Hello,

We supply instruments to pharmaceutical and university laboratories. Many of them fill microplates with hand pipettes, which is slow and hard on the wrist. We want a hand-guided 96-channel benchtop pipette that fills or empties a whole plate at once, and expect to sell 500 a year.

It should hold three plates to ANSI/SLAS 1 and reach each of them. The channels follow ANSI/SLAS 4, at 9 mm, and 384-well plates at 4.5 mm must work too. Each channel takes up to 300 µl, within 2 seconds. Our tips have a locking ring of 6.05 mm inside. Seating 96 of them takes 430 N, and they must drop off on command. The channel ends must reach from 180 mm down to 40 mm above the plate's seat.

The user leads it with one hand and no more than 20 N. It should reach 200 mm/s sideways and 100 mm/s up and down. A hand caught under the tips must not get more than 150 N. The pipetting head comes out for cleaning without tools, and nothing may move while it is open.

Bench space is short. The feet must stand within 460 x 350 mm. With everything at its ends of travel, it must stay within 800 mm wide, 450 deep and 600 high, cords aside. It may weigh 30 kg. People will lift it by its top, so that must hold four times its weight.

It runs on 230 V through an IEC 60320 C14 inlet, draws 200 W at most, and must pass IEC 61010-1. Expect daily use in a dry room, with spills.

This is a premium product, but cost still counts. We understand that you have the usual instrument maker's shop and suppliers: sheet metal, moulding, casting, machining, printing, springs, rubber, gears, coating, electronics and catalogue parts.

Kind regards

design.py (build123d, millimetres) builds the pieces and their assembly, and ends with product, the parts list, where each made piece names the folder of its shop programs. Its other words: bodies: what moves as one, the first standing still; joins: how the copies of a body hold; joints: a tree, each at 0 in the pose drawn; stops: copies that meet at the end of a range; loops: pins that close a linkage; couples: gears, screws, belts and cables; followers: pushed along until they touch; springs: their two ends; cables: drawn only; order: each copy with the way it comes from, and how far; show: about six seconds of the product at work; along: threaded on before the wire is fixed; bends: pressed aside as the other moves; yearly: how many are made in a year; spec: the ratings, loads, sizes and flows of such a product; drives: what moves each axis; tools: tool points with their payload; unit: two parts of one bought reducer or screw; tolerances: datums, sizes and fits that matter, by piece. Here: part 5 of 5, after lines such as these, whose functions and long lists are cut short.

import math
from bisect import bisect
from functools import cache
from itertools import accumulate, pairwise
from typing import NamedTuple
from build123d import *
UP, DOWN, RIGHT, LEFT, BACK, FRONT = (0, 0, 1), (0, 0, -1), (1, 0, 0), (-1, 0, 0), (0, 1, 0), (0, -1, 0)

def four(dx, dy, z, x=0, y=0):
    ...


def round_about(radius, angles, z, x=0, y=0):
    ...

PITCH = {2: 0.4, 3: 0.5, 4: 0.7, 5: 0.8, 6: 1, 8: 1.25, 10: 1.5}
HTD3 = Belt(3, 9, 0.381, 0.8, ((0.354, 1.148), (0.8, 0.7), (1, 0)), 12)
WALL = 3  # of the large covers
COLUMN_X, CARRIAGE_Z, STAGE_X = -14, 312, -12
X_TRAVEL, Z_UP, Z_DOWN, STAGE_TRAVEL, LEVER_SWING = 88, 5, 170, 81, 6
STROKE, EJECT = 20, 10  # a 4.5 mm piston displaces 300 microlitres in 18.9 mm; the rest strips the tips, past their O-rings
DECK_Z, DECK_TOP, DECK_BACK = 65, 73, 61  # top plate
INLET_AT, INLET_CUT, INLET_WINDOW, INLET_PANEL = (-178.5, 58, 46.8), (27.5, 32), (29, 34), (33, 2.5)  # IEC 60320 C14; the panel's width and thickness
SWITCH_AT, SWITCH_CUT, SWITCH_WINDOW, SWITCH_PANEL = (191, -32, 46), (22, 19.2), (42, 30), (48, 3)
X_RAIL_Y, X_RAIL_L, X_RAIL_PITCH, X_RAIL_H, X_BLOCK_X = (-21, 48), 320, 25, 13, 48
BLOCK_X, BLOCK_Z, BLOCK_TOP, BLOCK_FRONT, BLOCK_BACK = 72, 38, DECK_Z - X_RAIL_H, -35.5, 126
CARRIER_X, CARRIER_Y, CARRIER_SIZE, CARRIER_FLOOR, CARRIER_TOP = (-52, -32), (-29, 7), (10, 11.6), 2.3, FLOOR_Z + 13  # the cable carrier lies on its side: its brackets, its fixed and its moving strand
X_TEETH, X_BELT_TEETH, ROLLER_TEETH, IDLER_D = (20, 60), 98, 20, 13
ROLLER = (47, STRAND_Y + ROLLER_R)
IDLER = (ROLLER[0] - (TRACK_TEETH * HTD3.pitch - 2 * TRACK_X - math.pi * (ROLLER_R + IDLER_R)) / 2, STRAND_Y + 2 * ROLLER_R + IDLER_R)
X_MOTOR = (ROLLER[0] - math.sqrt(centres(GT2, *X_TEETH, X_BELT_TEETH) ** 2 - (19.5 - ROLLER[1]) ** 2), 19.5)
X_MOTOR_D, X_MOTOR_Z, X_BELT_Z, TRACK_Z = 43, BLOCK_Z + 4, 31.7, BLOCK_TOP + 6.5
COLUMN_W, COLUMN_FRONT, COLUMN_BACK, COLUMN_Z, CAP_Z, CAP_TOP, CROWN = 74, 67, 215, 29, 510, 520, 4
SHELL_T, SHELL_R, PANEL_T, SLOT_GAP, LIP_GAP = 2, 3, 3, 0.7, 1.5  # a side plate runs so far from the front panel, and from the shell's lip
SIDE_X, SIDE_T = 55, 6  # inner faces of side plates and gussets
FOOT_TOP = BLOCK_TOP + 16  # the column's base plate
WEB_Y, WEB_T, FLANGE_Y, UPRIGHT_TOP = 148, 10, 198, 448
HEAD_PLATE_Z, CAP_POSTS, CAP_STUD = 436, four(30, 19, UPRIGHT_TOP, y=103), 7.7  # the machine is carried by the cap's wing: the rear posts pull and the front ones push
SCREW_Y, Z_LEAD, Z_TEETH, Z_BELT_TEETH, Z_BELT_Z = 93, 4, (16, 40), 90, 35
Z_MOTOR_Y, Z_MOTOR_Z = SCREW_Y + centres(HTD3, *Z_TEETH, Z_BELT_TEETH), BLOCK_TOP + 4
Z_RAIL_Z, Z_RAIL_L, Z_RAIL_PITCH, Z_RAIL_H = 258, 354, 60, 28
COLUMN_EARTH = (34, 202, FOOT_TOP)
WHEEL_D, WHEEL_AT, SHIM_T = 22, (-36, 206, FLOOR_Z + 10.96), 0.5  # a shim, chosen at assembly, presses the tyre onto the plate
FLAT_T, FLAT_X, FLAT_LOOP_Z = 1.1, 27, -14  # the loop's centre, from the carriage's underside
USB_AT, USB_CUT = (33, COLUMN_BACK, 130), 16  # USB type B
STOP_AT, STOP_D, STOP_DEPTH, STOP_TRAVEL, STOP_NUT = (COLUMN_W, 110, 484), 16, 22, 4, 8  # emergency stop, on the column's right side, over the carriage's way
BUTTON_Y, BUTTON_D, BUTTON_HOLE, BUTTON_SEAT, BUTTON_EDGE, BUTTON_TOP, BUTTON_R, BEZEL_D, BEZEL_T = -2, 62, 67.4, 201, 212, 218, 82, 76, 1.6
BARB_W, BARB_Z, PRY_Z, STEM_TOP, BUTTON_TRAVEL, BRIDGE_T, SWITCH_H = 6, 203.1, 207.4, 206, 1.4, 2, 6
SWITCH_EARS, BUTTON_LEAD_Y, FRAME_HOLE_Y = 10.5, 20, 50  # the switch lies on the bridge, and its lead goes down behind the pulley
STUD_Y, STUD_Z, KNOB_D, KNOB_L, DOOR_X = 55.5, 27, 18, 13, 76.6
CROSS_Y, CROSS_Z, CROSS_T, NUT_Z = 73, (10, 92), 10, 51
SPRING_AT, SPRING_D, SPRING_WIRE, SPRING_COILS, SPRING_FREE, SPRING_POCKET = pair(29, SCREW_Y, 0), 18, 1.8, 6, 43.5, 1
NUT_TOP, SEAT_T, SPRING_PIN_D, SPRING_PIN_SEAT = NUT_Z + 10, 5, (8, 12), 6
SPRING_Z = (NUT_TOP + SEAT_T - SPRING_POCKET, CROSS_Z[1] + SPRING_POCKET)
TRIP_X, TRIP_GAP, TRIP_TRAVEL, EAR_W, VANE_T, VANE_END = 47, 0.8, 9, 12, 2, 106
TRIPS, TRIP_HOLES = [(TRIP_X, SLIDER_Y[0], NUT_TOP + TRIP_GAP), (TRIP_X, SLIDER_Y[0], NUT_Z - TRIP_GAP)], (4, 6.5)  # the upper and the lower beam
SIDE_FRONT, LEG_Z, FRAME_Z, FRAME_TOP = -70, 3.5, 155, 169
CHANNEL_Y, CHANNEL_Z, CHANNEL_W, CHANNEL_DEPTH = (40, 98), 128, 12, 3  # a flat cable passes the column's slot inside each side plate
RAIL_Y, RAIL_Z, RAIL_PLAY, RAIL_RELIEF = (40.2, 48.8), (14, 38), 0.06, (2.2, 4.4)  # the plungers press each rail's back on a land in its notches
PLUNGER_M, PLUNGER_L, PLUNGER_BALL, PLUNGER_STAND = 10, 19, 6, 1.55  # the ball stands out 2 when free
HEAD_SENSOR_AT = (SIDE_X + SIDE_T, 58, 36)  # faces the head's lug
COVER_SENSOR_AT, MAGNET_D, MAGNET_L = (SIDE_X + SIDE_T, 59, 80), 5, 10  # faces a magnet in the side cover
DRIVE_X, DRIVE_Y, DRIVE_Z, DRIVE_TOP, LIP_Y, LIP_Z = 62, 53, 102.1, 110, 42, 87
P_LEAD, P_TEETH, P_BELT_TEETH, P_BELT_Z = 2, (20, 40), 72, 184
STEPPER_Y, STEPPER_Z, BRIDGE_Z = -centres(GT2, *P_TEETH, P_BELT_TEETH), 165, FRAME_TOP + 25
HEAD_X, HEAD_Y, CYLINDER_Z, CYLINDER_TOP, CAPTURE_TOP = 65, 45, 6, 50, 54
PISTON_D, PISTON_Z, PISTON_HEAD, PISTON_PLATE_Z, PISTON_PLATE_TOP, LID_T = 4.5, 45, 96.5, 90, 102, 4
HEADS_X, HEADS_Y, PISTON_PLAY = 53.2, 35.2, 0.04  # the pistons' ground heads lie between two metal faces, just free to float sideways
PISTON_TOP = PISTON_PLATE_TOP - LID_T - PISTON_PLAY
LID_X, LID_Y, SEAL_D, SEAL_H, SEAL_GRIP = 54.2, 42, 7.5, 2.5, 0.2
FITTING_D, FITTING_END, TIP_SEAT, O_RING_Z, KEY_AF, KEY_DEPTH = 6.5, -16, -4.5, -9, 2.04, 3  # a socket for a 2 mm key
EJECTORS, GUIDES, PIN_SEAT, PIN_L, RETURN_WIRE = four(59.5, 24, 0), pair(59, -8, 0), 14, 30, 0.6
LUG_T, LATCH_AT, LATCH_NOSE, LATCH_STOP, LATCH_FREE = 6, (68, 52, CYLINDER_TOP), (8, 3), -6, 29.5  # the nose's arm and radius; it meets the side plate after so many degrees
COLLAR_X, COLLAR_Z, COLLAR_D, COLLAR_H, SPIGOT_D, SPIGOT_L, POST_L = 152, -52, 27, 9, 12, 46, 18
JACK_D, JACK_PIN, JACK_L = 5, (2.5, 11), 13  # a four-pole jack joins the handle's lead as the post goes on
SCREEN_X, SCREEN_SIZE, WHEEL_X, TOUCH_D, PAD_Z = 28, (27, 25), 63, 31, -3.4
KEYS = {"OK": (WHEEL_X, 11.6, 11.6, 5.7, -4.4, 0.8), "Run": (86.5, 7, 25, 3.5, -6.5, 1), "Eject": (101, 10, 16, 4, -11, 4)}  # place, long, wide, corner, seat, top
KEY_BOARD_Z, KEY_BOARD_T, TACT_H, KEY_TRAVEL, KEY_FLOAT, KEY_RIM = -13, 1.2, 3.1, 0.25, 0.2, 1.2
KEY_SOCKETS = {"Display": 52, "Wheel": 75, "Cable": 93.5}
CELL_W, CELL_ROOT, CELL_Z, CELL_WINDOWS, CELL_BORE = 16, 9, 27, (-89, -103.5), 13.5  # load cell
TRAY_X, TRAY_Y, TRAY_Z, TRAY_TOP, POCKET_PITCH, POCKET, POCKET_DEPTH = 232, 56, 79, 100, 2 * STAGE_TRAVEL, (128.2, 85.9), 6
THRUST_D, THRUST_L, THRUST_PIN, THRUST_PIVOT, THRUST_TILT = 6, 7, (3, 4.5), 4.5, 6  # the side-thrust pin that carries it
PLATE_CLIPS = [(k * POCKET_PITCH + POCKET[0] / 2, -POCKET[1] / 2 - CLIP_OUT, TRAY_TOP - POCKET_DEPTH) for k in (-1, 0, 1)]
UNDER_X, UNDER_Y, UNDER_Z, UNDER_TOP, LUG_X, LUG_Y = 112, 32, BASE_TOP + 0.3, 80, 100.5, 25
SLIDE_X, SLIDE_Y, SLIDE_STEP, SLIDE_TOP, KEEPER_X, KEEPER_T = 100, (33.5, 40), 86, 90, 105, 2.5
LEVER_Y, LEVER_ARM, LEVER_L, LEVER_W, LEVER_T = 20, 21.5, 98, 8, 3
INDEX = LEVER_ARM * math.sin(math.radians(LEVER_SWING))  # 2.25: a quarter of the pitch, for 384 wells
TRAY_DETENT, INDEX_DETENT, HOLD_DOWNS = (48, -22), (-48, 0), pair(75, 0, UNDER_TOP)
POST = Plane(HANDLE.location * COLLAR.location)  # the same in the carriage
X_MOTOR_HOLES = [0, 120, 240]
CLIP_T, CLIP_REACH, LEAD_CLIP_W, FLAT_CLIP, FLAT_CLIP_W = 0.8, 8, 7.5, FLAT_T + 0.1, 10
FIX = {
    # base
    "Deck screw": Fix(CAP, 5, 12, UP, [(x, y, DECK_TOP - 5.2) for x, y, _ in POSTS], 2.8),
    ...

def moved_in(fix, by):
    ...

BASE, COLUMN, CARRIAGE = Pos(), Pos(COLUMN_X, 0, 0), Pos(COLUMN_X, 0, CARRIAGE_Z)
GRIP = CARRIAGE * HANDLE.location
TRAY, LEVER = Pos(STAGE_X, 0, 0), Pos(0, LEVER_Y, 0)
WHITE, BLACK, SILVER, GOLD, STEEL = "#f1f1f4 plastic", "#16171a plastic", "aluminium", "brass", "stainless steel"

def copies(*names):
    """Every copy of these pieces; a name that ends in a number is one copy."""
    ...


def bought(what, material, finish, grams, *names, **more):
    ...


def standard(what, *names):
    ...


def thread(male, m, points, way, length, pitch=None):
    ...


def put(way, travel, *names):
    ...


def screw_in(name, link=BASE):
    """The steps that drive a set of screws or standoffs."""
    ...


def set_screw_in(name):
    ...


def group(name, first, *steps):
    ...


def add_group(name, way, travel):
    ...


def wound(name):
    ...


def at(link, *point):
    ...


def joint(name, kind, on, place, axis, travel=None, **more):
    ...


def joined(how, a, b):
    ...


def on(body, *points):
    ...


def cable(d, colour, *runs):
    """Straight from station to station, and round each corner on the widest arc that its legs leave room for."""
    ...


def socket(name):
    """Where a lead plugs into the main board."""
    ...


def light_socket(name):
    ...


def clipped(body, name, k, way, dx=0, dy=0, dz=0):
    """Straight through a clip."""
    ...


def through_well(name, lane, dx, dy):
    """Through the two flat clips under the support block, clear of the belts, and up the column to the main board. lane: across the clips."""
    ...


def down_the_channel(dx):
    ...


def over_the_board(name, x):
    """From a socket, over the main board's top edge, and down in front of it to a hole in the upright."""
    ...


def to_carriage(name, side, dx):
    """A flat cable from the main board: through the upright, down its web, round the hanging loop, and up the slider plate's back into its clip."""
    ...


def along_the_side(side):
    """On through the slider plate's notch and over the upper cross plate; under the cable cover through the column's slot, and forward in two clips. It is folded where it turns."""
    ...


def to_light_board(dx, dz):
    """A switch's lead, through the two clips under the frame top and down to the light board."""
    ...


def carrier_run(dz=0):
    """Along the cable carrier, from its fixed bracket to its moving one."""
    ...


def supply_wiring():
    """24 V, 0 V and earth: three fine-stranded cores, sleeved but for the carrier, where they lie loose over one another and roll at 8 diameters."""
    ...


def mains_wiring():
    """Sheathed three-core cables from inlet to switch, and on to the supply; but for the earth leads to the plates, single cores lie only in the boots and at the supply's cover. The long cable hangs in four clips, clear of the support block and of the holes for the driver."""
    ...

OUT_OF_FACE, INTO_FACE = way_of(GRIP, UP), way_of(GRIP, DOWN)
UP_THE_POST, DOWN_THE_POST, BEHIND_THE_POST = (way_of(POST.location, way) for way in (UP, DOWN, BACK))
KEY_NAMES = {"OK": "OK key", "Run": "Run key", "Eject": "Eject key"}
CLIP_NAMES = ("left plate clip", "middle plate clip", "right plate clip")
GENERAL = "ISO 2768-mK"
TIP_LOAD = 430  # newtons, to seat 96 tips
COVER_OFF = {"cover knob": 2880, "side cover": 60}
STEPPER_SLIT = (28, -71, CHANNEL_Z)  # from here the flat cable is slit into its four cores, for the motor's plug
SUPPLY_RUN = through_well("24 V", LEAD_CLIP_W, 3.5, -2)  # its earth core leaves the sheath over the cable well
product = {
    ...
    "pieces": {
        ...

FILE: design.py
        **standard("ISO2338 5x10", "Lever pivot"), **standard("ISO2338 5x8", "Lever pin"),
        **standard("ISO2338 4x10", "X rail pin", "X block pin", "Z rail pin", "Z block pin"), **standard("ISO2338 4x16", "Upright dowel", "Head plate dowel"),
        **standard("BEARING 686", "X bearing inner ring", "X bearing outer ring"), **standard("BEARING 608", "Z top bearing inner ring", "Z top bearing outer ring"),
        **bought("angular contact ball bearing 708, 8 x 22 x 7", "steel", "steel", 3.5, "Z foot bearing inner ring"), **bought("angular contact ball bearing 708, 8 x 22 x 7", "steel", "steel", 8.5, "Z foot bearing outer ring"),
        **bought("angular contact ball bearing 706, 6 x 17 x 6", "steel", "steel", 1.8, "Piston bearing inner ring"), **bought("angular contact ball bearing 706, 6 x 17 x 6", "steel", "steel", 4.5, "Piston bearing outer ring"),
        **bought("profile rail and carriage miniature 12, long, 320 long, 3.72 kN", "hardened steel", "steel", 208, "X rail"),
        **bought("profile rail and carriage miniature 12, long, 320 long, 3.72 kN", "hardened steel", "steel", 54, "X rail block", threads=thread(False, 3, four(10, 10, X_RAIL_H), DOWN, 3.5)),
        **bought("profile rail and carriage 15, standard, 354 long, 11.4 kN", "hardened steel", "steel", 513, "Z rail"),
        **bought("profile rail and carriage 15, standard, 354 long, 11.4 kN", "hardened steel", "steel", 180, "Z rail block", threads=thread(False, 4, four(13, 13, Z_RAIL_H), DOWN, 5)),
        **bought("ball screw and nut 12 x 4, thread 367 long, 8.8 kN", "hardened steel", "steel", 320, "Z ball screw", threads=thread(True, 8, [(0, 0, -15.5)], DOWN, 5.2, 1)),
        **bought("ball screw and nut 12 x 4, thread 367 long, 8.8 kN", "hardened steel", "steel", 150, "Z ball nut"),
        **bought("ball screw and preloaded nut 8 x 2, thread 52 long, 1.3 kN", "hardened steel", "steel", 26, "Piston ball screw", threads=thread(True, 6, [(0, 0, -13.5)], DOWN, 3.8, 0.75)),
        **bought("ball screw and preloaded nut 8 x 2, thread 52 long, 1.3 kN", "hardened steel", "steel", 19, "Piston ball nut"),
        **bought("linear ball bush LMH8L, oval flange", "hardened steel", "steel", 43, "Ball bush"),
        **bought("sintered bronze bush 6 x 9 x 20", "sintered bronze", "bronze", 4.8, "Guide bush"),
        **bought("brushless servo motor 43 x 21, 24 V, 0.1 N m at 3 A rated, 0.17 N m at 5 A peak, with Hall sensors and encoder", "steel", "steel", 147, "X motor", threads=thread(False, 3, round_about(14, X_MOTOR_HOLES, 0), DOWN, 4.5)),
        **bought("brushless servo motor 43 x 21, 24 V, 0.1 N m at 3 A rated, 0.17 N m at 5 A peak, with Hall sensors and encoder", "steel", "steel", 3, "X motor rotor"),
        **bought("brushless servo motor 42 x 100, 24 V, 0.3 N m, 6 A, with Hall sensors, encoder and power-off brake", "steel", "black paint", 995, "Z motor", threads=thread(False, 3, four(15.5, 15.5, 0), DOWN, 4.5)),
        **bought("brushless servo motor 42 x 100, 24 V, 0.3 N m, 6 A, with Hall sensors, encoder and power-off brake", "steel", "steel", 4.5, "Z motor rotor"),
        **bought("NEMA stepper motor 17, 42 x 48, D shaft 5, 0.55 N m, 2 A", "steel", "black paint", 365, "Stepper", threads=thread(False, 3, four(15.5, 15.5, 0), DOWN, 4.5)),
        **bought("NEMA stepper motor 17, 42 x 48, D shaft 5, 0.55 N m, 2 A", "steel", "steel", 4.5, "Stepper rotor"),
        **bought("timing belt HTD 3M, 9 wide, open, 483 long", "rubber", "black rubber", 11, "X track belt", flexible=True),
        **bought("timing belt GT2, 6 wide, endless, 196 long, 98 teeth", "rubber", "black rubber", 1.5, "X reduction belt", flexible=True),
        **bought("timing belt HTD 3M, 9 wide, endless, 270 long, 90 teeth", "rubber", "black rubber", 6, "Z belt", flexible=True),
        **bought("timing belt GT2, 6 wide, endless, 144 long, 72 teeth", "rubber", "black rubber", 1.1, "Piston belt", flexible=True),
        **bought("stud track roller 13 x 10, M4, on needle bearing", "hardened steel", "steel", 4, "Companion stud", threads=thread(True, 4, [(0, 0, 0)], DOWN, 8)),
        **bought("stud track roller 13 x 10, M4, on needle bearing", "hardened steel", "steel", 8, "Companion roller"),
        **bought("polyurethane-tyred stud track roller 22 x 9, M6, on ball bearing", "hardened steel", "steel", 7, "Wheel stud", threads=thread(True, 6, [(0, 0, 0)], DOWN, 8)),
        **bought("polyurethane-tyred stud track roller 22 x 9, M6, on ball bearing", "polyurethane", BLACK, 12, "Support wheel"),
        **bought("self-adhesive rubber buffer 10 x 3", "rubber", "black rubber", 0.3, "X buffer"),
        **bought("self-adhesive rubber buffer 6 x 3", "rubber", "black rubber", 0.1, "Lower buffer", "Upper buffer"),
        **bought("enclosed power supply 100-240 V to 24 V, 200 W, with mains filter and finger-safe terminal cover", "aluminium", SILVER, 420, "Power supply", threads=thread(False, 3, moved_in(FIX["Supply screw"], 5), UP, 4)),
        **bought("IEC 60320 C14 inlet with fuse T4A, snap-in", "pa66", BLACK, 17, "Mains inlet"),
        **bought("insulating boot for a fused C14 inlet, soft PVC", "pvc", BLACK, 8, "Inlet boot", flexible=True),
        **bought("insulating boot for a rocker switch 22 x 19, side entry, soft PVC", "pvc", BLACK, 3.8, "Switch boot", flexible=True),
        **bought("nylon cable tie 2.5 x 140", "pa66", WHITE, 0.35, "Inlet cable tie", "Switch cable tie", flexible=True),
        **bought("IEC 60320 C13 plug, moulded onto the mains cord with its strain relief, 10 A 250 V", "pvc", "#8c9094 plastic", 30, "Mains plug"),
        **bought("snap-in mains rocker switch, 2-pole, 6 A 250 V", "pa66", BLACK, 4.9, "Mains switch"),
        **bought("snap-in mains rocker switch, 2-pole, 6 A 250 V", "pa66", BLACK, 1.6, "Mains switch rocker"),
        **bought("ring terminal M4 for the earth wire", "copper", "tin", 0.8, "Earth terminal"),
        **bought("toothed lock washer DIN 6798 A, M4", "steel", "zinc steel", 0.14, "Earth lock washer"),
        **bought("hexagon nut DIN 934, M5", "stainless steel", STEEL, 1.2, "Stud nut", threads=thread(False, 5, [(0, 0, 0)], UP, 4)),
        **bought("wave spring washer 4.3 x 9, 0.2 thick, 1.2 high when free", "stainless steel", STEEL, 0.1, "Latch wave washer", flexible=True),
        **bought("nylon P-clip for a 5 mm cable, M3", "pa66", WHITE, 0.25, "Floor clip", "Block clip", "Frame clip"),
        **bought("nylon P-clip for a 2.5 mm cable, M3", "pa66", WHITE, 0.15, "Button clip"),
        **bought("nylon P-clip for a 6.5 mm cable, M3", "pa66", WHITE, 0.3, "Mains clip"),
        **bought("nylon flat cable clip 11.2 x 1.2, M3", "pa66", WHITE, 0.25, "Left upright clip", "Right upright clip", "Left slider clip", "Right slider clip", "Side clip"),
        **bought("nylon flat cable clip 12.5 x 5, M3", "pa66", WHITE, 0.35, "Lead clip"),
        **bought("end bracket of a linked cable carrier, 7 x 7 inside, bend radius 18, 150 long", "pa66", BLACK, 1.2, "Fixed carrier bracket", "Moving carrier bracket"),
        **bought("2.5 mm four-pole jack plug, barrel 5 x 13, with lead", "brass", "nickel", 1.5, "Handle plug"),
        **bought("2.5 mm four-pole jack socket, barrel 5 x 13, with lead", "brass", "nickel", 1, "Handle socket"),
        **bought("inductive proximity switch M5 x 0.5 x 25, 5 to 30 V, 1.5 mm, with lead", "stainless steel", STEEL, 3, "Head sensor", threads=thread(True, 5, [(0, 0, 3.6)], DOWN, 20, 0.5)),
        **bought("reed switch M5 x 0.5 x 25, normally open, with lead", "stainless steel", STEEL, 3, "Cover sensor", threads=thread(True, 5, [(0, 0, 3.6)], DOWN, 20, 0.5)),
        **bought("neodymium magnet 5 x 10", "neodymium", "nickel", 1.5, "Cover magnet"),
        **bought("thin nut M5 x 0.5, 7 across", "brass", "nickel", 0.5, "Head sensor nut", "Cover sensor nut", threads=thread(False, 5, [(0, 0, 0)], UP, 2.5, 0.5)),
        **bought("USB type B panel socket, snap-in", "pa66", BLACK, 6, "USB socket"),
        **bought("emergency stop 16 mm, latching, turned to release, two opening contacts, with lead", "pa66", "#f2c200 plastic", 10, "Emergency stop", threads=thread(True, STOP_D, [(0, 0, -SHELL_T)], DOWN, 12, 1)),
        **bought("emergency stop 16 mm, latching, turned to release, two opening contacts, with lead", "pa66", "#c4161c plastic", 7, "Emergency stop head"),
        **bought("nylon nut M16 x 1, 20 across, 8 high", "pa66", BLACK, 1.3, "Emergency stop nut", threads=thread(False, STOP_D, [(0, 0, 0)], UP, STOP_NUT, 1)),
        **bought("reflective optical sensor 5 V, with lead", "pbt", BLACK, 1, "X home switch", "Z home switch", "Piston home switch"),
        **bought("slotted optical switch 5 V, slot 6, open collector, on while lit, with flange and lead", "pbt", BLACK, 1, "Trip switch"),
        **bought("push switch 15 x 15 x 6, changeover, 1.5 mm travel, sprung, 6 N, with ears and side lead", "pa66", BLACK, 1.5, "Button switch"),
        **bought("push switch 15 x 15 x 6, changeover, 1.5 mm travel, sprung, 6 N, with ears and side lead", "acetal", BLACK, 0.2, "Button switch stem"),
        **bought("tact switch 4.5 x 4.5 x 3.1, 3.5 N", "pa66", BLACK, 0.1, "Key switch"),
        **bought("tact switch 4.5 x 4.5 x 3.1, 3.5 N", "pa66", BLACK, 0.01, "Key switch plunger"),
        **bought("colour TFT display 1.44 inch, 3.3 V", "glass", "#c9ccd2 plastic", 5, "Display"),
        **bought("capacitive touch wheel 31 mm, 3.3 V", "pc", "#2a2c31 plastic", 3, "Touch wheel"),
        **bought("foil strain gauge 350 ohm, two grids, for aluminium", "polyimide", "#b5651d plastic", 0.02, "Strain gauge"),
        **bought("spring-loaded PTFE rod seal 4.5 x 7.5 x 2.5", "PTFE", WHITE, 0.1, "Piston seal", flexible=True),
        **bought("ORING 4x1", "rubber FKM", "#4a2d55 rubber", 0.02, "Fitting O-ring", "Block O-ring"),
        **bought("shoulder screw 4 x 30, M3", "stainless steel", STEEL, 4, "Ejector pin", threads=thread(True, 3, [(0, 0, 0)], DOWN, 4.5)),
        **bought("shoulder screw 4 x 6, M3", "stainless steel", STEEL, 1.6, "Hold-down screw", threads=thread(True, 3, [(0, 0, 0)], DOWN, 3.5)),
        **bought("shoulder screw 4 x 2, M3", "stainless steel", STEEL, 1.2, "Latch pivot", threads=thread(True, 3, [(0, 0, 0)], DOWN, 3.5)),
        **bought("ball plunger M4 x 9, slot, stainless, 4 to 9 N", "stainless steel", STEEL, 0.67, "Ball plunger", threads=thread(True, 4, [(0, 0, 0)], DOWN, 9)),
        **bought("ball plunger M4 x 9, slot, stainless, 4 to 9 N", "hardened steel", "hardened steel", 0.064, "Plunger ball"),
        **bought("ball plunger M4 x 9, slot, stainless, heavy spring, 12 to 22 N", "stainless steel", STEEL, 0.67, "Index plunger", threads=thread(True, 4, [(0, 0, 0)], DOWN, 9)),
        **bought("ball plunger M4 x 9, slot, stainless, heavy spring, 12 to 22 N", "hardened steel", "hardened steel", 0.064, "Index plunger ball"),
        **bought("ball plunger M10 x 19, hexagon socket, stainless, heavy spring, 60 to 110 N", "stainless steel", STEEL, 9, "Rail plunger", "Drive plunger", threads=thread(True, PLUNGER_M, [(0, 0, 0)], UP, PLUNGER_L)),
        **bought("spring side-thrust pin 6 x 7, pin 3, 1 mm sideways, 10 N, sealed", "aluminium", SILVER, 0.35, "Clip sleeve"),
        **bought("spring side-thrust pin 6 x 7, pin 3, 1 mm sideways, 10 N, sealed", "stainless steel", STEEL, 0.75, "Clip pin"),
    },
    "bodies": {
        "base": copies("Bottom plate"),
        "X": copies("Support block", "X rail block", "X buffer", "Motor plate", "X motor", "X reduction belt", "X bearing outer ring", "Companion stud", "X home switch", "Column dowel", "Column base plate",
                    "Wheel bracket", "Wheel stud", "Upright", "Left gusset", "Right gusset", "Lower buffer", "Upper buffer", "Z rail", "Z foot bearing outer ring", "Z top bearing outer ring", "Z motor", "Z belt",
                    "Head plate", "Z home switch", "Cap post", "Cap", "Front panel", "Left column shell", "Right column shell", "Hood", "USB socket", "Emergency stop", "Emergency stop nut", "Main board", "Main board standoff", "Shell standoff", "X block screw", "X motor screw",
                    "Motor plate screw", "X home screw", "Column screw", "Upright screw", "Gusset screw", "Bracket screw", "Z motor screw", "Z rail screw", "Head plate screw", "Cap post screw", "Z home screw",
                    "Panel screw", "Main board screw", "Shell screw", "Roller guard", "Guard screw", "Wheel shim", "Block clip", "Block clip screw", "Left upright clip", "Right upright clip", "Upright clip screw",
                    "X block pin", "Z rail pin", "Upright dowel", "Head plate dowel", "Z home standoff", "Moving carrier bracket", "Moving bracket screw", "Lead clip", "Lead clip screw",
                    "Earth terminal-3", "Earth lock washer-3", "Column earth screw", "Shell pin"),
        "X rotor": copies("X motor rotor", "X motor pulley", "Set screw-1"),
        "drive roller": copies("Roller shaft", "X reduction pulley", "Drive roller", "X bearing inner ring", "Set screw-2", "Set screw-3"),
        "companion roller": copies("Companion roller"),
        "support wheel": copies("Support wheel"),
        "Z rotor": copies("Z motor rotor", "Z motor pulley", "Set screw-4"),
        "Z screw": copies("Z ball screw", "Z foot bearing inner ring", "Z top bearing inner ring", "Z lock nut", "Z screw pulley", "Set screw-5"),
        "Z": copies("Slider plate", "Z rail block", "Cross plate", "Spring pin", "Weight spring", "Z block pin", "Rail plunger", "Trip switch", "Left side plate", "Right side plate", "Frame top", "Front bar", "Head rail",
                    "Rail end plate", "Cover stud", "Stud nut", "Load cell", "Strain gauge", "Handle socket", "Handle plug", "Light board", "Head sensor", "Head sensor nut", "Piston home switch", "Stepper", "Piston belt", "Piston bearing outer ring", "Ball bush",
                    "Button bridge", "Button switch", "Button bezel", "Carriage cover", "Light board standoff", "Bridge standoff", "Cover standoff", "Z block screw", "Cross plate screw",
                    "Trip switch screw", "Side plate screw", "Frame screw", "Rail end screw", "Load cell screw", "Handle post screw", "Light board screw", "Piston home standoff", "Piston home screw",
                    "Stepper screw", "Bush screw", "Bridge screw", "Cover screw", "Handle face", "Handle front shell", "Handle rear shell", "Finger hook", "Handle post", "Display", "Touch wheel", "Key board",
                    "Key switch", "Handle screw", "Spigot screw", "Key board screw", "Cylinder block", "Capture plate", "Piston seal", "Tip fitting", "Fitting O-ring", "Guide bush", "Head lug", "Latch pivot",
                    "Latch wave washer", "Latch stop pin", "Capture plate screw", "Lug screw", "Block O-ring", "Left slider clip", "Right slider clip", "Slider clip screw",
                    "Cable cover", "Cable cover screw", "Side clip", "Side clip screw", "Button clip", "Button clip screw", "Frame clip", "Frame clip screw", "Button switch screw",
                    "Light window", "Window screw", "Cover sensor", "Cover sensor nut"),
        "force limit": copies("Nut plate", "Z ball nut", "Z nut screw"),
        "spring seat": copies("Spring seat"),
        "stepper rotor": copies("Stepper rotor", "Stepper pulley", "Set screw-6"),
        "piston screw": copies("Piston ball screw", "Piston bearing inner ring", "Piston lock nut", "Piston screw pulley", "Set screw-7"),
        "pistons": copies("Drive plate", "Drive lip", "Nut tower", "Piston ball nut", "Guide rod", "Piston nut screw", "Tower screw", "Rod screw", "Lip screw", "Piston plate", "Piston cover", "Piston",
                          "Guide post", "Ejector post", "Piston cover screw", "Head post screw", "Stop screw", "Drive plunger"),
        "stripper": copies("Stripper plate", "Ejector pin", "Return spring"),
        "latch": copies("Latch lever"),
        "cover knob": copies("Cover knob"),
        "side cover": copies("Side cover", "Cover magnet"),
        "tip load button": copies("Tip load button"),
        "button stem": copies("Button switch stem"),
        **{name: copies(name, f"Key switch plunger-{k + 1}") for k, name in enumerate(KEY_NAMES.values())},
        "mains switch": copies("Mains switch rocker"),
        "stop button": copies("Emergency stop head"),
        "index lever": copies("Index lever", "Lever pin", "Index knob", "Index knob screw"),
        "plate index": copies("Index slide", "Ball plunger", "Index plunger"),
        "stage ball": ["Plunger ball-1"],
        "index ball": ["Index plunger ball-1"],
        "stage": copies("Tray", "Grip", "Keeper", "Keeper screw", "Grip screw", "Clip sleeve"),
        **{name: [f"Clip pin-{k + 1}", f"Plate clip-{k + 1}"] for k, name in enumerate(CLIP_NAMES)},
    },
    # Set screws, lock nuts, shoulder screws, roller studs, ball plungers, tip fittings, stop screws, the cover stud and the motors' screws go in with thread lock.
    "joins": [
        *joined("glue", "Foot pad", "Foot stem"), *joined("press", "Stage pin", "Top plate"), *joined("snap", "Mains inlet", "Inlet panel"), *joined("snap", "Mains switch", "Switch panel"),
        *joined("press", "Mains plug", "Mains inlet"),  # it is plugged in, and its contacts grip
        *joined("press", "Lever pivot", "Underplate"), *joined("press", "Lever pin", "Index lever"),
        *joined("press", "Inlet boot", "Mains inlet"), *joined("press", "Switch boot", "Mains switch"), *joined("clamp", "Inlet cable tie", "Inlet boot"), *joined("clamp", "Switch cable tie", "Switch boot"),
        *joined("press", "X rail pin", "Top plate"), *joined("press", "X block pin", "Support block"), *joined("press", "Z rail pin", "Upright"), *joined("press", "Z block pin", "Slider plate"),
        *joined("press", "Upright dowel", "Column base plate"), *joined("press", "Head plate dowel", "Upright"), *joined("press", "Shell pin", "Support block"),
        *joined("glue", "X buffer", "Support block"), *joined("press", "Column dowel", "Support block"), *joined("snap", "USB socket", "Right column shell"),
        *joined("weld", "Left column shell", "Right column shell"), *joined("weld", "Hood", "Left column shell"), *joined("weld", "Hood", "Right column shell"),
        *joined("glue", "Lower buffer-1", "Left gusset"), *joined("glue", "Lower buffer-2", "Right gusset"), *joined("glue", "Upper buffer", "Head plate"),
        # Outer rings are set in retaining compound
        *joined("glue", "X bearing outer ring", "Support block"), *joined("glue", "Z foot bearing outer ring", "Column base plate"),
        *joined("glue", "Z top bearing outer ring", "Head plate"), *joined("glue", "Piston bearing outer ring", "Frame top"),
        # Inner rings are a light push fit, drawn at the nominal size; hubs and lock nuts hold them along their shafts
        *joined("press", "X bearing inner ring", "Roller shaft"), *joined("press", "Z foot bearing inner ring", "Z ball screw"), *joined("press", "Piston bearing inner ring", "Piston ball screw"),
        *joined("glue", "Strain gauge", "Load cell"), *joined("glue", "Handle socket", "Load cell"), *joined("glue", "Handle plug", "Handle post"),
        *joined("glue", "Cover magnet", "Side cover"), *joined("snap", "Button bezel", "Carriage cover"),
        *joined("glue", "Display", "Handle face"), *joined("glue", "Touch wheel", "Handle face"), *joined("glue", "Finger hook", "Handle rear shell"), *joined("solder", "Key switch", "Key board"),
        *joined("press", "Guide bush", "Cylinder block"), *joined("press", "Latch stop pin", "Head lug"), *joined("press", "Clip sleeve", "Tray"), *joined("glue", "Plate clip", "Clip pin"),
    ],
    "joints": [
        joint("X", "slide", "base", at(COLUMN, 0, X_RAIL_Y[1], DECK_Z), RIGHT, (-X_TRAVEL - COLUMN_X, X_TRAVEL - COLUMN_X)),
        joint("Z", "slide", "X", at(CARRIAGE, 0, WEB_Y, 0), UP, (-Z_DOWN, Z_UP)),
        joint("pistons", "slide", "Z", at(CARRIAGE, 0, 0, DRIVE_Z), UP, (-STROKE - EJECT, 0)),
        joint("drive roller", "hinge", "X", at(COLUMN, *ROLLER, TRACK_Z), UP),
        joint("X rotor", "hinge", "X", at(COLUMN, *X_MOTOR, X_MOTOR_Z), UP),
        joint("companion roller", "hinge", "X", at(COLUMN, *IDLER, TRACK_Z), UP),
        joint("support wheel", "hinge", "X", at(COLUMN, *WHEEL_AT), BACK),
        joint("Z screw", "hinge", "X", at(COLUMN, 0, SCREW_Y, FOOT_TOP), UP),
        joint("Z rotor", "hinge", "X", at(COLUMN, 0, Z_MOTOR_Y, Z_MOTOR_Z), UP),
        joint("piston screw", "hinge", "Z", at(CARRIAGE, 0, 0, FRAME_Z), UP),
        joint("stepper rotor", "hinge", "Z", at(CARRIAGE, 0, STEPPER_Y, STEPPER_Z), UP),
        joint("force limit", "slide", "Z", at(CARRIAGE, 0, SCREW_Y, NUT_Z), UP, (-TRIP_TRAVEL, TRIP_TRAVEL), holds_by=["Nut plate-1", "Spring seat-1"]),
        joint("spring seat", "slide", "Z", at(CARRIAGE, 0, SCREW_Y, NUT_TOP), UP, (0, TRIP_TRAVEL)),
        joint("stripper", "slide", "Z", at(CARRIAGE, 0, 0, CYLINDER_Z), UP, (-EJECT, 0)),
        joint("cover knob", "screw", "Z", at(CARRIAGE, DOOR_X + WALL, STUD_Y, STUD_Z), RIGHT, (0, COVER_OFF["cover knob"]), pitch=PITCH[5], comes_out=True),
        joint("side cover", "slide", "Z", at(CARRIAGE, DOOR_X, STUD_Y, STUD_Z), RIGHT, (0, COVER_OFF["side cover"]), comes_out=True, after={"cover knob": COVER_OFF["cover knob"]}),
        joint("latch", "hinge", "Z", at(CARRIAGE, *LATCH_AT), UP, (0, LATCH_FREE), after=COVER_OFF, holds_by=["Latch wave washer-1", "Latch lever-1"]),
        joint("tip load button", "slide", "Z", at(CARRIAGE, 0, BUTTON_Y, BUTTON_SEAT), DOWN, (0, BUTTON_TRAVEL), holds_by=["Tip load button-1", "Button switch stem-1"]),
        joint("button stem", "slide", "Z", at(CARRIAGE, 0, BUTTON_Y, STEM_TOP), DOWN, (0, BUTTON_TRAVEL)),
        *[joint(name, "slide", "Z", at(GRIP, KEYS[key][0], 0, KEY_BOARD_Z), INTO_FACE, (0, KEY_TRAVEL), holds_by=[f"Key switch-{k + 1}", f"Key switch plunger-{k + 1}"]) for k, (key, name) in enumerate(KEY_NAMES.items())],
        joint("mains switch", "hinge", "base", [SWITCH_AT[0] + 1, *SWITCH_AT[1:]], BACK, (0, 20), holds_by=["Mains switch-1", "Mains switch rocker-1"]),
        joint("stop button", "slide", "X", at(COLUMN, *STOP_AT), LEFT, (0, STOP_TRAVEL), holds_by=["Emergency stop-1", "Emergency stop head-1"]),
        joint("index lever", "hinge", "base", [0, LEVER_Y, UNDER_TOP], UP, (-LEVER_SWING, LEVER_SWING)),
        joint("plate index", "slide", "base", [0, 0, UNDER_TOP], BACK, (-INDEX, INDEX)),
        joint("stage", "slide", "plate index", [0, 0, SLIDE_TOP], RIGHT, (-STAGE_TRAVEL - STAGE_X, STAGE_TRAVEL - STAGE_X)),
        joint("stage ball", "slide", "plate index", at(BASE, *TRAY_DETENT, SLIDE_TOP), UP, (0, 0.4)),
        joint("index ball", "slide", "plate index", at(BASE, *INDEX_DETENT, UNDER_TOP), UP, (0, 0.5)),
        *[joint(name, "hinge", "stage", at(TRAY, x, y, z - THRUST_PIVOT), (math.sqrt(0.5), math.sqrt(0.5), 0), (0, THRUST_TILT), holds_by=[f"Clip sleeve-{k + 1}", f"Clip pin-{k + 1}"])
          for k, (name, (x, y, z)) in enumerate(zip(CLIP_NAMES, PLATE_CLIPS))],
    ],
    "loops": [{"between": ["plate index", "index lever"], "at": at(LEVER, LEVER_ARM, 0, UNDER_TOP + 5), "axis": list(UP), "type": "slot", "along": list(RIGHT)}],
    "couples": [
        {"follows": "drive roller", "drive": "X", "ratio": -360 / (ROLLER_TEETH * HTD3.pitch), "between": ["Drive roller-1", "X track belt-1"]},
        {"follows": "X rotor", "drive": "drive roller", "between": ["X motor pulley-1", "X reduction pulley-1"], "belt": "X reduction belt-1"},
        {"follows": "support wheel", "drive": "X", "between": ["Bottom plate-1", "Support wheel-1"], "friction": True},
        {"follows": "Z screw", "drive": "Z", "ratio": -360 / Z_LEAD, "between": ["Z ball screw-1", "Z ball nut-1"], "unit": True},
        {"follows": "Z rotor", "drive": "Z screw", "between": ["Z motor pulley-1", "Z screw pulley-1"], "belt": "Z belt-1"},
        {"follows": "piston screw", "drive": "pistons", "ratio": -360 / P_LEAD, "between": ["Piston ball screw-1", "Piston ball nut-1"], "unit": True},
        {"follows": "stepper rotor", "drive": "piston screw", "between": ["Stepper pulley-1", "Piston screw pulley-1"], "belt": "Piston belt-1"},
    ],
    "bends": [["X track belt-1", "Drive roller-1"]],
    "followers": [
        {"joint": "stripper", "between": ["Ejector pin-1", "Ejector post-1"], "toward": 1},
        {"joint": "spring seat", "between": ["Spring seat-1", "Nut plate-1"], "toward": -1},
        {"joint": "button stem", "between": ["Button switch stem-1", "Tip load button-1"], "toward": -1},
        {"joint": "stage ball", "between": ["Plunger ball-1", "Tray-1"], "toward": 1},
        {"joint": "index ball", "between": ["Index plunger ball-1", "Underplate-1"], "toward": -1},
    ],
    "stops": [
        {"joint": "X", "at": -X_TRAVEL - COLUMN_X, "between": ["X buffer-1", "Base post-1"]}, {"joint": "X", "at": X_TRAVEL - COLUMN_X, "between": ["X buffer-2", "Base post-2"]},
        {"joint": "Z", "at": -Z_DOWN, "between": ["Left side plate-1", "Lower buffer-1"]}, {"joint": "Z", "at": Z_UP, "between": ["Slider plate-1", "Upper buffer-1"]},
        *[{"joint": "force limit", "at": s * TRIP_TRAVEL, "between": ["Nut plate-1", "Left side plate-1"]} for s in (-1, 1)],
        {"joint": "spring seat", "at": 0, "between": ["Spring seat-1", "Spring pin-1"]},
        {"joint": "latch", "at": 0, "between": ["Latch lever-1", "Latch stop pin-1"]}, {"joint": "latch", "at": LATCH_FREE, "between": ["Latch lever-1", "Right side plate-1"]},
        *[{"joint": "stage", "at": s * STAGE_TRAVEL - STAGE_X, "between": ["Tray-1", "Underplate-1"]} for s in (-1, 1)],
    ],
    "springs": [{"copy": f"Return spring-{k + 1}", "from": ["Z", at(CARRIAGE, x, y, PIN_SEAT)], "to": ["stripper", at(CARRIAGE, x, y, CYLINDER_Z + PIN_L)]} for k, (x, y, _) in enumerate(EJECTORS)] + [
        {"copy": f"Weight spring-{k + 1}", "from": ["Z", at(CARRIAGE, x, y, SPRING_Z[1])], "to": ["spring seat", at(CARRIAGE, x, y, SPRING_Z[0])]} for k, (x, y, _) in enumerate(SPRING_AT)],
    "drives": [
        {"joint": "X", "by": ["X motor-1", "X motor rotor-1"], "rated": 28, "peak": 45, "speed": 200},
        {"joint": "Z", "by": ["Z motor-1", "Z motor rotor-1"], "rated": 600, "peak": 1000, "speed": 100, "brake": True},
        {"joint": "pistons", "by": ["Stepper-1", "Stepper rotor-1"], "rated": 600, "peak": 1000, "speed": 12},  # at the 0.66 A that its driver's shunts allow
    ],
    "tools": [{"on": "Cylinder block-1", "at": at(CARRIAGE, 0, 0, FITTING_END), "payload_kg": 0.1}],  # 96 tips, each with 300 microlitres
    # Mains 100-240 V: inlet with its fuse T4A, two-pole switch, supply; earth goes from the inlet to a screw of its own in each plate, and by the supply's terminal and the carrier to one in the column.
    # 24 V 8.3 A: from the supply, through the cable carrier under the support block, to the main board.
    #   There it passes two transistors in series before the three drives and the brake. Each is held on through a contact of its own in the emergency stop, so that neither a program nor one fault keeps them live.
    #   X motor, 3 A rated and 5 A peak: its three-phase bridge; Halls and encoder to the controller, in the same cable. It slows to 20 mm/s over the last 30 mm each way, where the slot's ends close.
    #   Z motor, 6 A peak: its three-phase bridge; Halls and encoder likewise; brake 0.3 A from its own transistor, with an 18 V clamp, so that it bites within 20 ms. It slows to 20 mm/s over the last 60 mm down.
    #   Stepper, 0.66 A: chopper driver, which reports a stall; by the right-hand loop to the carriage.
    # 5 V 1 A, from the main board's converter: Halls, encoders, home and trip switches, and by the left-hand loop the light board, head sensor and piston home switch.
    # 3.3 V: controller, watchdog processor, tip load button, cover sensor, USB; on the light board the gauges' converter; by four cores through the post's jack, key board, display and touch wheel.
    #   The watchdog has its own line from each trip switch, from both contacts of the tip load button and from the cover sensor, and Z's direction; a broken line reads as tripped or open.
    #   It cuts all three drives and drops the brake while the side cover is off, or if Z moves on into a trip; moving back is always allowed.
    #   Z presses past the lower trip only while the button's one contact is closed and its other open, so that no single shorted or broken core allows it.
    # The flat cables are of the continuous-flex kind, at 1.27 pitch: seven cores to the light board, four to the stepper, four to the trip switches.
    "cables": [
        cable(7, "#8c9094", on("base", (INLET_AT[0], INLET_AT[1] + 51, INLET_AT[2] + 5), (-188, 140, 54), (-231, 168, 55), (-309, 208, 33), (-392, 297, 3.5), (-478, 313, 3.5))),
        *mains_wiring(),
        cable(CARRIER_SIZE[0], "black", carrier_run()),
        *supply_wiring(),
        cable(4, "black", SUPPLY_RUN[-4:]),
        cable(2.2, "green", SUPPLY_RUN[-4:-3], on("X", (36, 177, 79), (COLUMN_EARTH[0], COLUMN_EARTH[1] - 18, FOOT_TOP + 2.7))),
        cable(5, "black", on("X", (X_MOTOR[0] - X_MOTOR_D / 2, 20, 57), (-45, 20, 58.5)), down_the_channel(1.2), through_well("X motor", LEAD_CLIP_W - 5, -3.5, -2)),
        cable(2, "grey", on("X", (-58, 4, BLOCK_TOP + 3), (-52, 10, 56)), down_the_channel(-2.6), through_well("X home", LEAD_CLIP_W - 8.7, 0, 4)),
        cable(6, "black", on("X", (0, Z_MOTOR_Y, Z_MOTOR_Z + 148), (0, Z_MOTOR_Y + 6, 222)), socket("Z motor")[::-1]),
        cable(2, "grey", over_the_board("Z home", -32), on("X", (-32, WEB_Y + 6, 412), (-33, WEB_Y - 2, 413), (-36, 142, 421), (-38, 137, HEAD_PLATE_Z - 11))),
        cable(3.5, "grey", on("X", (USB_AT[0], USB_AT[1] - 18, USB_AT[2]), (USB_AT[0] + 5, USB_AT[1] - 28, USB_AT[2] + 14), (39, 196, 250)), socket("USB")[::-1]),
        cable(2.5, "grey", on("X", (COLUMN_W - STOP_DEPTH, *STOP_AT[1:]), (42, *STOP_AT[1:]), (42, 146, 468), (28, 172, 455), (10, 186, 444), (0, 188, 420)), socket("Stop")[:1]),
        cable(FLAT_T, "grey", to_carriage("Stepper", 1, -2.8), along_the_side(1), on("Z", (50, -66, CHANNEL_Z), (38, -71, CHANNEL_Z), STEPPER_SLIT)),
        *[cable(FLAT_T, "grey", on("Z", STEPPER_SLIT, (14, -71, 125 + dz), (0, -71, 125 + dz), (0, STEPPER_Y - 21, 125 + dz))) for dz in (-3, -1, 1, 3)],
        cable(FLAT_T, "grey", to_carriage("Trips", 1, 2.8)),

        *[cable(2, "grey", on("Z", (x, y, z), (x, y + 10, z), (x, y + 18.5, z), (x + dx, y + 18.5, 96 + dx), (FLAT_X + 2.8, y + 12, 96 + dx), (FLAT_X + 2.8, y + 11.4, 86))) for (x, y, z), dx in zip(TRIPS, (0, 2.5))],
        cable(FLAT_T, "grey", to_carriage("Carriage", -1, 0), along_the_side(-1), on("Z", (-51, -68, CHANNEL_Z), (-42, -75, CHANNEL_Z - 6), (-37, -75, 100)), light_socket("Main")),
        cable(2.5, "grey", on("Z", (0, BUTTON_Y + 7.5, BRIDGE_Z + 5), (0, 12, BRIDGE_Z + 5), (0, BUTTON_LEAD_Y + 1.5, BRIDGE_Z + 5), (0, BUTTON_LEAD_Y + 1.5, FRAME_TOP + 1.25 + CLIP_T)), clipped("Z", "Button clip", 0, BACK)[1:],
              on("Z", (0, FRAME_HOLE_Y + 1, FRAME_TOP - 4), (-1, FRAME_HOLE_Y + 1, FRAME_Z), (-10, FRAME_HOLE_Y + 1, 148), (-40, 51, 151)), to_light_board(0.85, 0.85)),
        cable(2, "grey", on("Z", (0, 34, FRAME_Z - 11), (-4, 42, 144), (-14, 47, 145), (-40, 48, 149)), to_light_board(1, -1.1)),
        *[cable(2, "grey", on("Z", (x - 21.4, y, z), (x - 29, y, z + 2), (x - 36 + 3 * dz, y, z + 12), (x - 36 + 3 * dz, 58, 128), (12, 58, 143 + dz), (-40, 55, 149 + dz)), to_light_board(-1.1, dz))
          for (x, y, z), dz in ((HEAD_SENSOR_AT, -1), (COVER_SENSOR_AT, 1))],
        cable(2, "grey", on("Z", (CELL_W / 2 + 0.8, CELL_WINDOWS[1], CELL_Z), (CELL_W / 2 + 1.5, CELL_WINDOWS[1] + 6, CELL_Z + 4), (CELL_W / 2 + 1.5, CELL_WINDOWS[0], CELL_Z + CELL_W / 2), (13, -80, 35), (24, -75, 32)), light_socket("Gauges")),
        cable(2.8, "grey", on("handle", (KEY_SOCKETS["Cable"], 0, KEY_BOARD_Z - 6), (100, 0, -26)), on("Z", *[POST.from_local_coords((0, 0, z)) for z in (SPIGOT_L + 2, SPIGOT_L - 6, JACK_L - POST_L)])),
        cable(2.8, "grey", on("Z", POST.from_local_coords((0, 0, -POST_L - JACK_L)), (6, -116, 14.5), (11, -100, 15), (12, -84, 22)), light_socket("Handle")),
        cable(0.5, "#b5651d", on("handle", (SCREEN_X + 14, 0, PAD_Z - 2.5), (SCREEN_X + 19, 0, -9), (KEY_SOCKETS["Display"], 0, KEY_BOARD_Z))),
        cable(0.5, "#b5651d", on("handle", (WHEEL_X + 10, 0, PAD_Z - 1), (WHEEL_X + 11, 0, -9), (KEY_SOCKETS["Wheel"], 0, KEY_BOARD_Z))),
    ],
    "order": [
        put(UP, 10, "Top plate"), put(UP, 15, "Stage pin"), put(DOWN, 15, "X rail pin"), put(DOWN, 20, "X rail"), *screw_in("X rail screw"),
        put(DOWN, 15, "Home flag"), *screw_in("Home flag screw"),
        put(LEFT, 130, "X rail block-1", "X rail block-2"), put(RIGHT, 160, "X rail block-3", "X rail block-4"),
        # Each bearing of a pair is pressed on by a sleeve on its inner ring, with the shaft's far end on the anvil: the first before the shaft goes into its housing, the second before the retaining compound sets
        group("roller shaft", "Roller shaft", put(UP, 20, "X bearing inner ring-2", "X bearing outer ring-2")),  # the sleeve stops with the ring 12 from the shaft's upper end
        group("support block", "Support block", put(UP, 15, "Column dowel", "X block pin"), put(BACK, 15, "Shell pin"), put(LEFT, 10, "X buffer-1"), put(RIGHT, 10, "X buffer-2"),
              add_group("roller shaft", UP, 45), put(DOWN, 20, "X bearing inner ring-1", "X bearing outer ring-1"),
              put(UP, 20, "Drive roller"), set_screw_in("Drive roller"), put(UP, 20, "Companion stud", "Companion roller"), put(UP, 10, "X home switch", "Roller guard"), *screw_in("X home screw"), *screw_in("Guard screw"),
              put(DOWN, 15, "Moving carrier bracket", "Lead clip"), *screw_in("Moving bracket screw"), *screw_in("Lead clip screw")),
        add_group("support block", DOWN, 40), *screw_in("X block screw"),
        group("X motor", ("X motor", "X motor rotor"), put(DOWN, 20, "X motor pulley"), set_screw_in("X motor pulley"), put(DOWN, 25, "Motor plate"), *screw_in("X motor screw")),
        add_group("X motor", DOWN, 40), *screw_in("Motor plate screw"), put(DOWN, 20, "X reduction pulley"), set_screw_in("X reduction pulley"), wound("X reduction belt"),
        put(DOWN, 10, "Block clip"), *screw_in("Block clip screw"),
        put(DOWN, 25, "Belt anchor"), *screw_in("Anchor screw"), wound("X track belt"), put(BACK, 15, "Belt clamp"), *screw_in("Clamp screw"),
        # Inlet and switch are wired in their panels on the bench, and their boots tied; they go on as one harness, whose cable is then laid in its clips
        group("inlet", "Inlet panel", put(BACK, 40, "Mains inlet"), put(FRONT, 30, "Inlet boot"), wound("Inlet cable tie")),
        group("switch", "Switch panel", put(RIGHT, 30, "Mains switch", "Mains switch rocker"), put(LEFT, 20, "Switch boot"), wound("Switch cable tie")),
        add_group("inlet", BACK, 50), add_group("switch", RIGHT, 40), *screw_in("Inlet panel screw"), *screw_in("Switch panel screw"), put(DOWN, 15, "Mains clip"), *screw_in("Mains clip screw"),

        group("nut", "Nut plate", {"put": copies("Z ball screw", "Z ball nut"), "from": list(DOWN), "travel": 100}, *screw_in("Z nut screw")),
        group("nut box", "Cross plate-1", put(UP, 15, "Spring pin"), add_group("nut", UP, 380), put(UP, 80, "Spring seat"), put(UP, 80, "Weight spring"), put(UP, 60, "Cross plate-2"),
              put(DOWN, 45, "Z foot bearing inner ring-2", "Z foot bearing outer ring-2")),  # it doesn't pass the lower cross plate, so it follows it
        group("wheel", "Wheel bracket", put(BACK, 20, "Wheel stud", "Support wheel"), put(UP, 5, "Wheel shim")),
        group("slider", "Slider plate", put(BACK, 12, "Left slider clip", "Right slider clip", "Z block pin"), *screw_in("Slider clip screw")),
        group("column head", "Cap", put(DOWN, 15, "Cap post"), put(DOWN, 15, "Head plate"), *screw_in("Cap post screw"), *screw_in("Z home standoff"), put(DOWN, 10, "Upper buffer", "Z home switch"), *screw_in("Z home screw")),
        group("column", "Column base plate", add_group("wheel", DOWN, 20), *screw_in("Bracket screw"), put(UP, 20, "Upright dowel", "Earth lock washer-3"), put(UP, 10, "Earth terminal-3"), *screw_in("Column earth screw"),
              put(UP, 20, "Upright"), *screw_in("Upright screw"), put(FRONT, 12, "Left upright clip", "Right upright clip", "Z rail pin"), *screw_in("Upright clip screw"), put(FRONT, 20, "Z rail"), *screw_in("Z rail screw"), put(UP, 190, "Z rail block-1"), put(UP, 80, "Z rail block-2"), add_group("slider", FRONT, 20), *screw_in("Z block screw"),
              add_group("nut box", UP, 130), put(DOWN, 35, "Z foot bearing inner ring-1", "Z foot bearing outer ring-1"),
              *screw_in("Cross plate screw"), *[{"put": [f"Trip switch-{k + 1}"], "path": [[0, 0, dz], [30, 0, 0]]} for k, dz in enumerate((5, -5))], *screw_in("Trip switch screw"),
              put(DOWN, 30, "Z lock nut"), put(DOWN, 25, "Z screw pulley"), set_screw_in("Z screw pulley"),
              put(UP, 40, "Z motor", "Z motor rotor"), *screw_in("Z motor screw"), put(DOWN, 25, "Z motor pulley"), set_screw_in("Z motor pulley"), wound("Z belt"),
              put(UP, 20, "Z top bearing inner ring", "Z top bearing outer ring"), add_group("column head", UP, 30), put(BACK, 20, "Head plate dowel"), *screw_in("Head plate screw"),
              put(LEFT, 15, "Left gusset"), put(RIGHT, 15, "Right gusset"), *screw_in("Gusset screw"), put(UP, 10, "Lower buffer"),
              *screw_in("Main board standoff"), put(BACK, 50, "Main board"), *screw_in("Main board screw"), *screw_in("Shell standoff"), put(FRONT, 15, "Front panel"), *screw_in("Panel screw")),
        add_group("column", UP, 50), *screw_in("Column screw"),

        group("bottom", "Bottom plate", put(UP, 15, "Base post", "Power supply", "Floor clip", "Fixed carrier bracket"), *screw_in("Post screw"), *screw_in("Supply screw"),
              *screw_in("Floor clip screw"), *screw_in("Fixed bracket screw"), put(DOWN, 15, "Foot stem"), put(DOWN, 15, "Foot pad")),
        add_group("bottom", DOWN, 50), *screw_in("Deck screw"), put(DOWN, 15, "Service hatch"), *screw_in("Hatch screw"),
        # The supply's terminals and both earth screws are driven through holes in the other plate; the cover, which carries no wire, goes on last
        put(FRONT, 35, "Earth lock washer-1", "Earth lock washer-2"), put(FRONT, 35, "Earth terminal-1", "Earth terminal-2"), *screw_in("Earth screw"), *screw_in("Deck earth screw"),
        put(UP, 70, "Base cover"), *screw_in("Base cover screw"), put(BACK, 25, "Mains plug"),

        group("piston drive", "Nut tower", put(UP, 50, "Piston ball screw", "Piston ball nut"), *screw_in("Piston nut screw"),
              put(UP, 40, "Piston bearing inner ring-1", "Piston bearing outer ring-1"), put(DOWN, 20, "Drive plate"), *screw_in("Tower screw"),
              put(UP, 15, "Guide rod"), *screw_in("Rod screw"), put(DOWN, 15, "Drive lip"), *screw_in("Lip screw"), put(UP, 15, "Drive plunger")),
        group("rear rail", "Head rail-1", put(BACK, 15, "Rail plunger-1")), group("front rail", "Head rail-2", put(FRONT, 15, "Rail plunger-2")),
        group("front bar", "Front bar", put(FRONT, 15, "Load cell"), *screw_in("Load cell screw"), put(UP, 5, "Strain gauge-1"), put(DOWN, 5, "Strain gauge-2"), put(LEFT, 5, "Strain gauge-3"), put(RIGHT, 5, "Strain gauge-4"),
              put(DOWN_THE_POST, 15, "Handle socket"), *screw_in("Light board standoff"), put(DOWN, 10, "Light board"), *screw_in("Light board screw")),
        group("head sensor", "Head sensor", put(RIGHT, 15, "Head sensor nut-1")),
        group("cover sensor", "Cover sensor", put(RIGHT, 15, "Cover sensor nut-1")),
        # Each flat cable is laid in its side plate, and passes the column's slot with it
        group("left side", "Left side plate", put(RIGHT, 10, "Cable cover-1", "Side clip-1", "Side clip-2"), put(RIGHT, 16, "Cable cover screw-1", "Cable cover screw-3", "Side clip screw-1", "Side clip screw-2")),
        group("right side", "Right side plate", put(LEFT, 10, "Cable cover-2", "Side clip-3", "Side clip-4"), put(LEFT, 16, "Cable cover screw-2", "Cable cover screw-4", "Side clip screw-3", "Side clip screw-4")),
        group("carriage", "Frame top", put(UP, 50, "Ball bush"), *screw_in("Bush screw"), put(UP, 10, "Button clip"), put(DOWN, 10, "Frame clip"), *screw_in("Button clip screw"), *screw_in("Frame clip screw"),
              *screw_in("Piston home standoff"), put(DOWN, 10, "Piston home switch"), *screw_in("Piston home screw"), put(DOWN, 40, "Stepper", "Stepper rotor"), *screw_in("Stepper screw"),
              add_group("piston drive", DOWN, 90), put(UP, 30, "Piston bearing inner ring-2", "Piston bearing outer ring-2"),
              put(UP, 30, "Piston lock nut"), put(UP, 25, "Piston screw pulley", "Stepper pulley"), set_screw_in("Piston screw pulley"), set_screw_in("Stepper pulley"),
              wound("Piston belt"), *screw_in("Bridge standoff"), put(UP, 10, "Button bridge"), *screw_in("Bridge screw"), put(UP, 15, "Button switch", "Button switch stem"), *screw_in("Button switch screw"),
              add_group("left side", LEFT, 20), add_group("right side", RIGHT, 20), add_group("front bar", FRONT, 30), *screw_in("Frame screw"),
              *[{"put": [rail], "path": [[0, 25 * side, 0], [0, 0, -50]]} for rail, side in (("@rear rail", -1), ("@front rail", 1))],
              put(LEFT, 10, "Rail end plate-1", "Rail end plate-3"), put(RIGHT, 10, "Rail end plate-2", "Rail end plate-4"), *screw_in("Rail end screw"),
              put(RIGHT, 15, "Cover stud"), put(RIGHT, 30, "Stud nut"), *screw_in("Cover standoff"),
              add_group("head sensor", LEFT, 15), put(RIGHT, 10, "Head sensor nut-2"), add_group("cover sensor", LEFT, 15), put(RIGHT, 10, "Cover sensor nut-2")),
        add_group("carriage", FRONT, 70), *screw_in("Side plate screw"),
        group("shell", "Left column shell", put(RIGHT, 20, "Right column shell"), put(UP, 70, "Hood"), put(BACK, 25, "USB socket"),
              put(RIGHT, 40, "Emergency stop", "Emergency stop head"), put(LEFT, 30, "Emergency stop nut")), add_group("shell", BACK, 160), *screw_in("Shell screw"),
        put(FRONT, 200, "Carriage cover"), *screw_in("Cover screw"), put(DOWN, 10, "Light window"), *screw_in("Window screw"), put(UP, 20, "Tip load button"), put(UP, 15, "Button bezel"),
        group("key board", "Key board", put(OUT_OF_FACE, 5, "Key switch", "Key switch plunger")),
        group("post", "Handle post", put(UP_THE_POST, 80, "Handle plug")),
        group("handle", "Handle face", put(INTO_FACE, 30, "Handle front shell"), put(INTO_FACE, 25, "Display", "Touch wheel", "Run key", "Eject key"), put(INTO_FACE, 25, "OK key"), add_group("key board", INTO_FACE, 25),
              *screw_in("Key board screw", GRIP), add_group("post", BEHIND_THE_POST, 30), put(BEHIND_THE_POST, 40, "Handle rear shell"), *screw_in("Handle screw", GRIP), *screw_in("Spigot screw", GRIP), put(INTO_FACE, 20, "Finger hook")),
        add_group("handle", UP_THE_POST, 20), *screw_in("Handle post screw"),

        group("pistons", "Piston plate", put(UP, 60, "Piston"), put(UP, 10, "Piston cover"), *screw_in("Piston cover screw"), put(DOWN, 10, "Guide post", "Ejector post"), *screw_in("Head post screw")),
        group("fittings", "Tip fitting", put(UP, 8, "Block O-ring"), put(DOWN, 12, "Fitting O-ring")),  # the rings go onto their necks over a fitting cone, before the thread goes in
        group("head", "Cylinder block", put(UP, 15, "Guide bush"), add_group("fittings", DOWN, 15), put(UP, 8, "Piston seal"), put(UP, 10, "Capture plate"), *screw_in("Capture plate screw"),
              put(DOWN, 30, "Stripper plate"), put(UP, 45, "Return spring"), put(UP, 55, "Ejector pin"), add_group("pistons", UP, 25), put(DOWN, 55, "Stop screw"), put(RIGHT, 10, "Head lug"), *screw_in("Lug screw"),
              put(UP, 10, "Latch stop pin"), put(UP, 10, "Latch lever"), put(UP, 10, "Latch wave washer"), put(UP, 12, "Latch pivot")),
        group("side cover", "Side cover", put(LEFT, 15, "Cover magnet")), add_group("head", RIGHT, 160), add_group("side cover", RIGHT, 30), put(RIGHT, 15, "Cover knob"),

        group("index lever", "Index lever", put(UP, 10, "Lever pin"), put(UP, 20, "Index knob"), *screw_in("Index knob screw")),
        group("index slide", "Index slide", put(DOWN, 15, "Ball plunger", "Plunger ball"), put(UP, 15, "Index plunger", "Index plunger ball")),
        group("stage", "Underplate", put(FRONT, 20, "Stage lock screw"), put(UP, 10, "Lever pivot"), add_group("index lever", UP, 10), add_group("index slide", UP, 15), put(UP, 20, "Hold-down screw"), put(UP, 20, "Tray"),
              put(DOWN, 20, "Keeper"), *screw_in("Keeper screw"), put(DOWN, 15, "Grip"), *screw_in("Grip screw"), put(UP, 15, "Clip sleeve", "Clip pin"), put(UP, 10, "Plate clip")),
        add_group("stage", UP, 20),  # its two lock screws are then tightened, with the tray slid to each side
    ],
    "show": [
        {"move": {"X": -STAGE_TRAVEL - COLUMN_X, "stage": STAGE_TRAVEL - STAGE_X}, "seconds": 1},
        {"move": {"Z": -150, "pistons": -STROKE}, "seconds": 1},
        {"move": {"pistons": 0}, "seconds": 0.8},
        {"move": {"Z": -60}, "seconds": 0.5},
        {"move": {"X": STAGE_TRAVEL - COLUMN_X}, "seconds": 1},
        {"move": {"Z": -150}, "seconds": 0.5},
        {"move": {"pistons": -STROKE - EJECT}, "seconds": 0.8},
        {"move": {"X": 0, "Z": 0, "pistons": 0, "stage": 0}, "seconds": 1.2},
    ],
    "tolerances": {
        "Upright": {"general": GENERAL, "datums": [[0, WEB_Y + WEB_T / 2, FOOT_TOP], [FLAT_X, WEB_Y, Z_RAIL_Z]], "features": [{"at": [0, WEB_Y, Z_RAIL_Z], "place": 0.03}]},
        "Piston": {"general": GENERAL, "datums": [[PISTON_D / 2 + 0.4, 0, PISTON_HEAD]], "features": [{"at": [0, 0, PISTON_TOP], "place": 0.01}]},
        "Piston plate": {"general": GENERAL, "datums": [[0, 0, PISTON_HEAD]], "features": [{"at": [22.5, (HEADS_Y + LID_Y) / 2, PISTON_PLATE_TOP - LID_T], "place": 0.02}]},
        **{name: {"general": GENERAL, "datums": [[s * SIDE_X, 0, FRAME_Z], [s * (SIDE_X + SIDE_T / 2), RAIL_Y[1], sum(RAIL_Z) / 2]],
                  "features": [{"at": [s * (SIDE_X + SIDE_T / 2), -RAIL_Y[1], sum(RAIL_Z) / 2], "place": 0.03}]} for name, s in (("Left side plate", -1), ("Right side plate", 1))},
    },
    "spec": {"grams": 25700, "size": [None, None, 540], "volts": 230, "watts": 200,
             "loads": [{"on": "Cylinder block-1", "newtons": TIP_LOAD, "way": list(UP), "at": at(CARRIAGE, 0, 0, CYLINDER_Z)},
                       {"on": "Tray-1", "newtons": TIP_LOAD, "way": list(DOWN), "at": [STAGE_X, 0, TRAY_TOP - POCKET_DEPTH]}]},
}
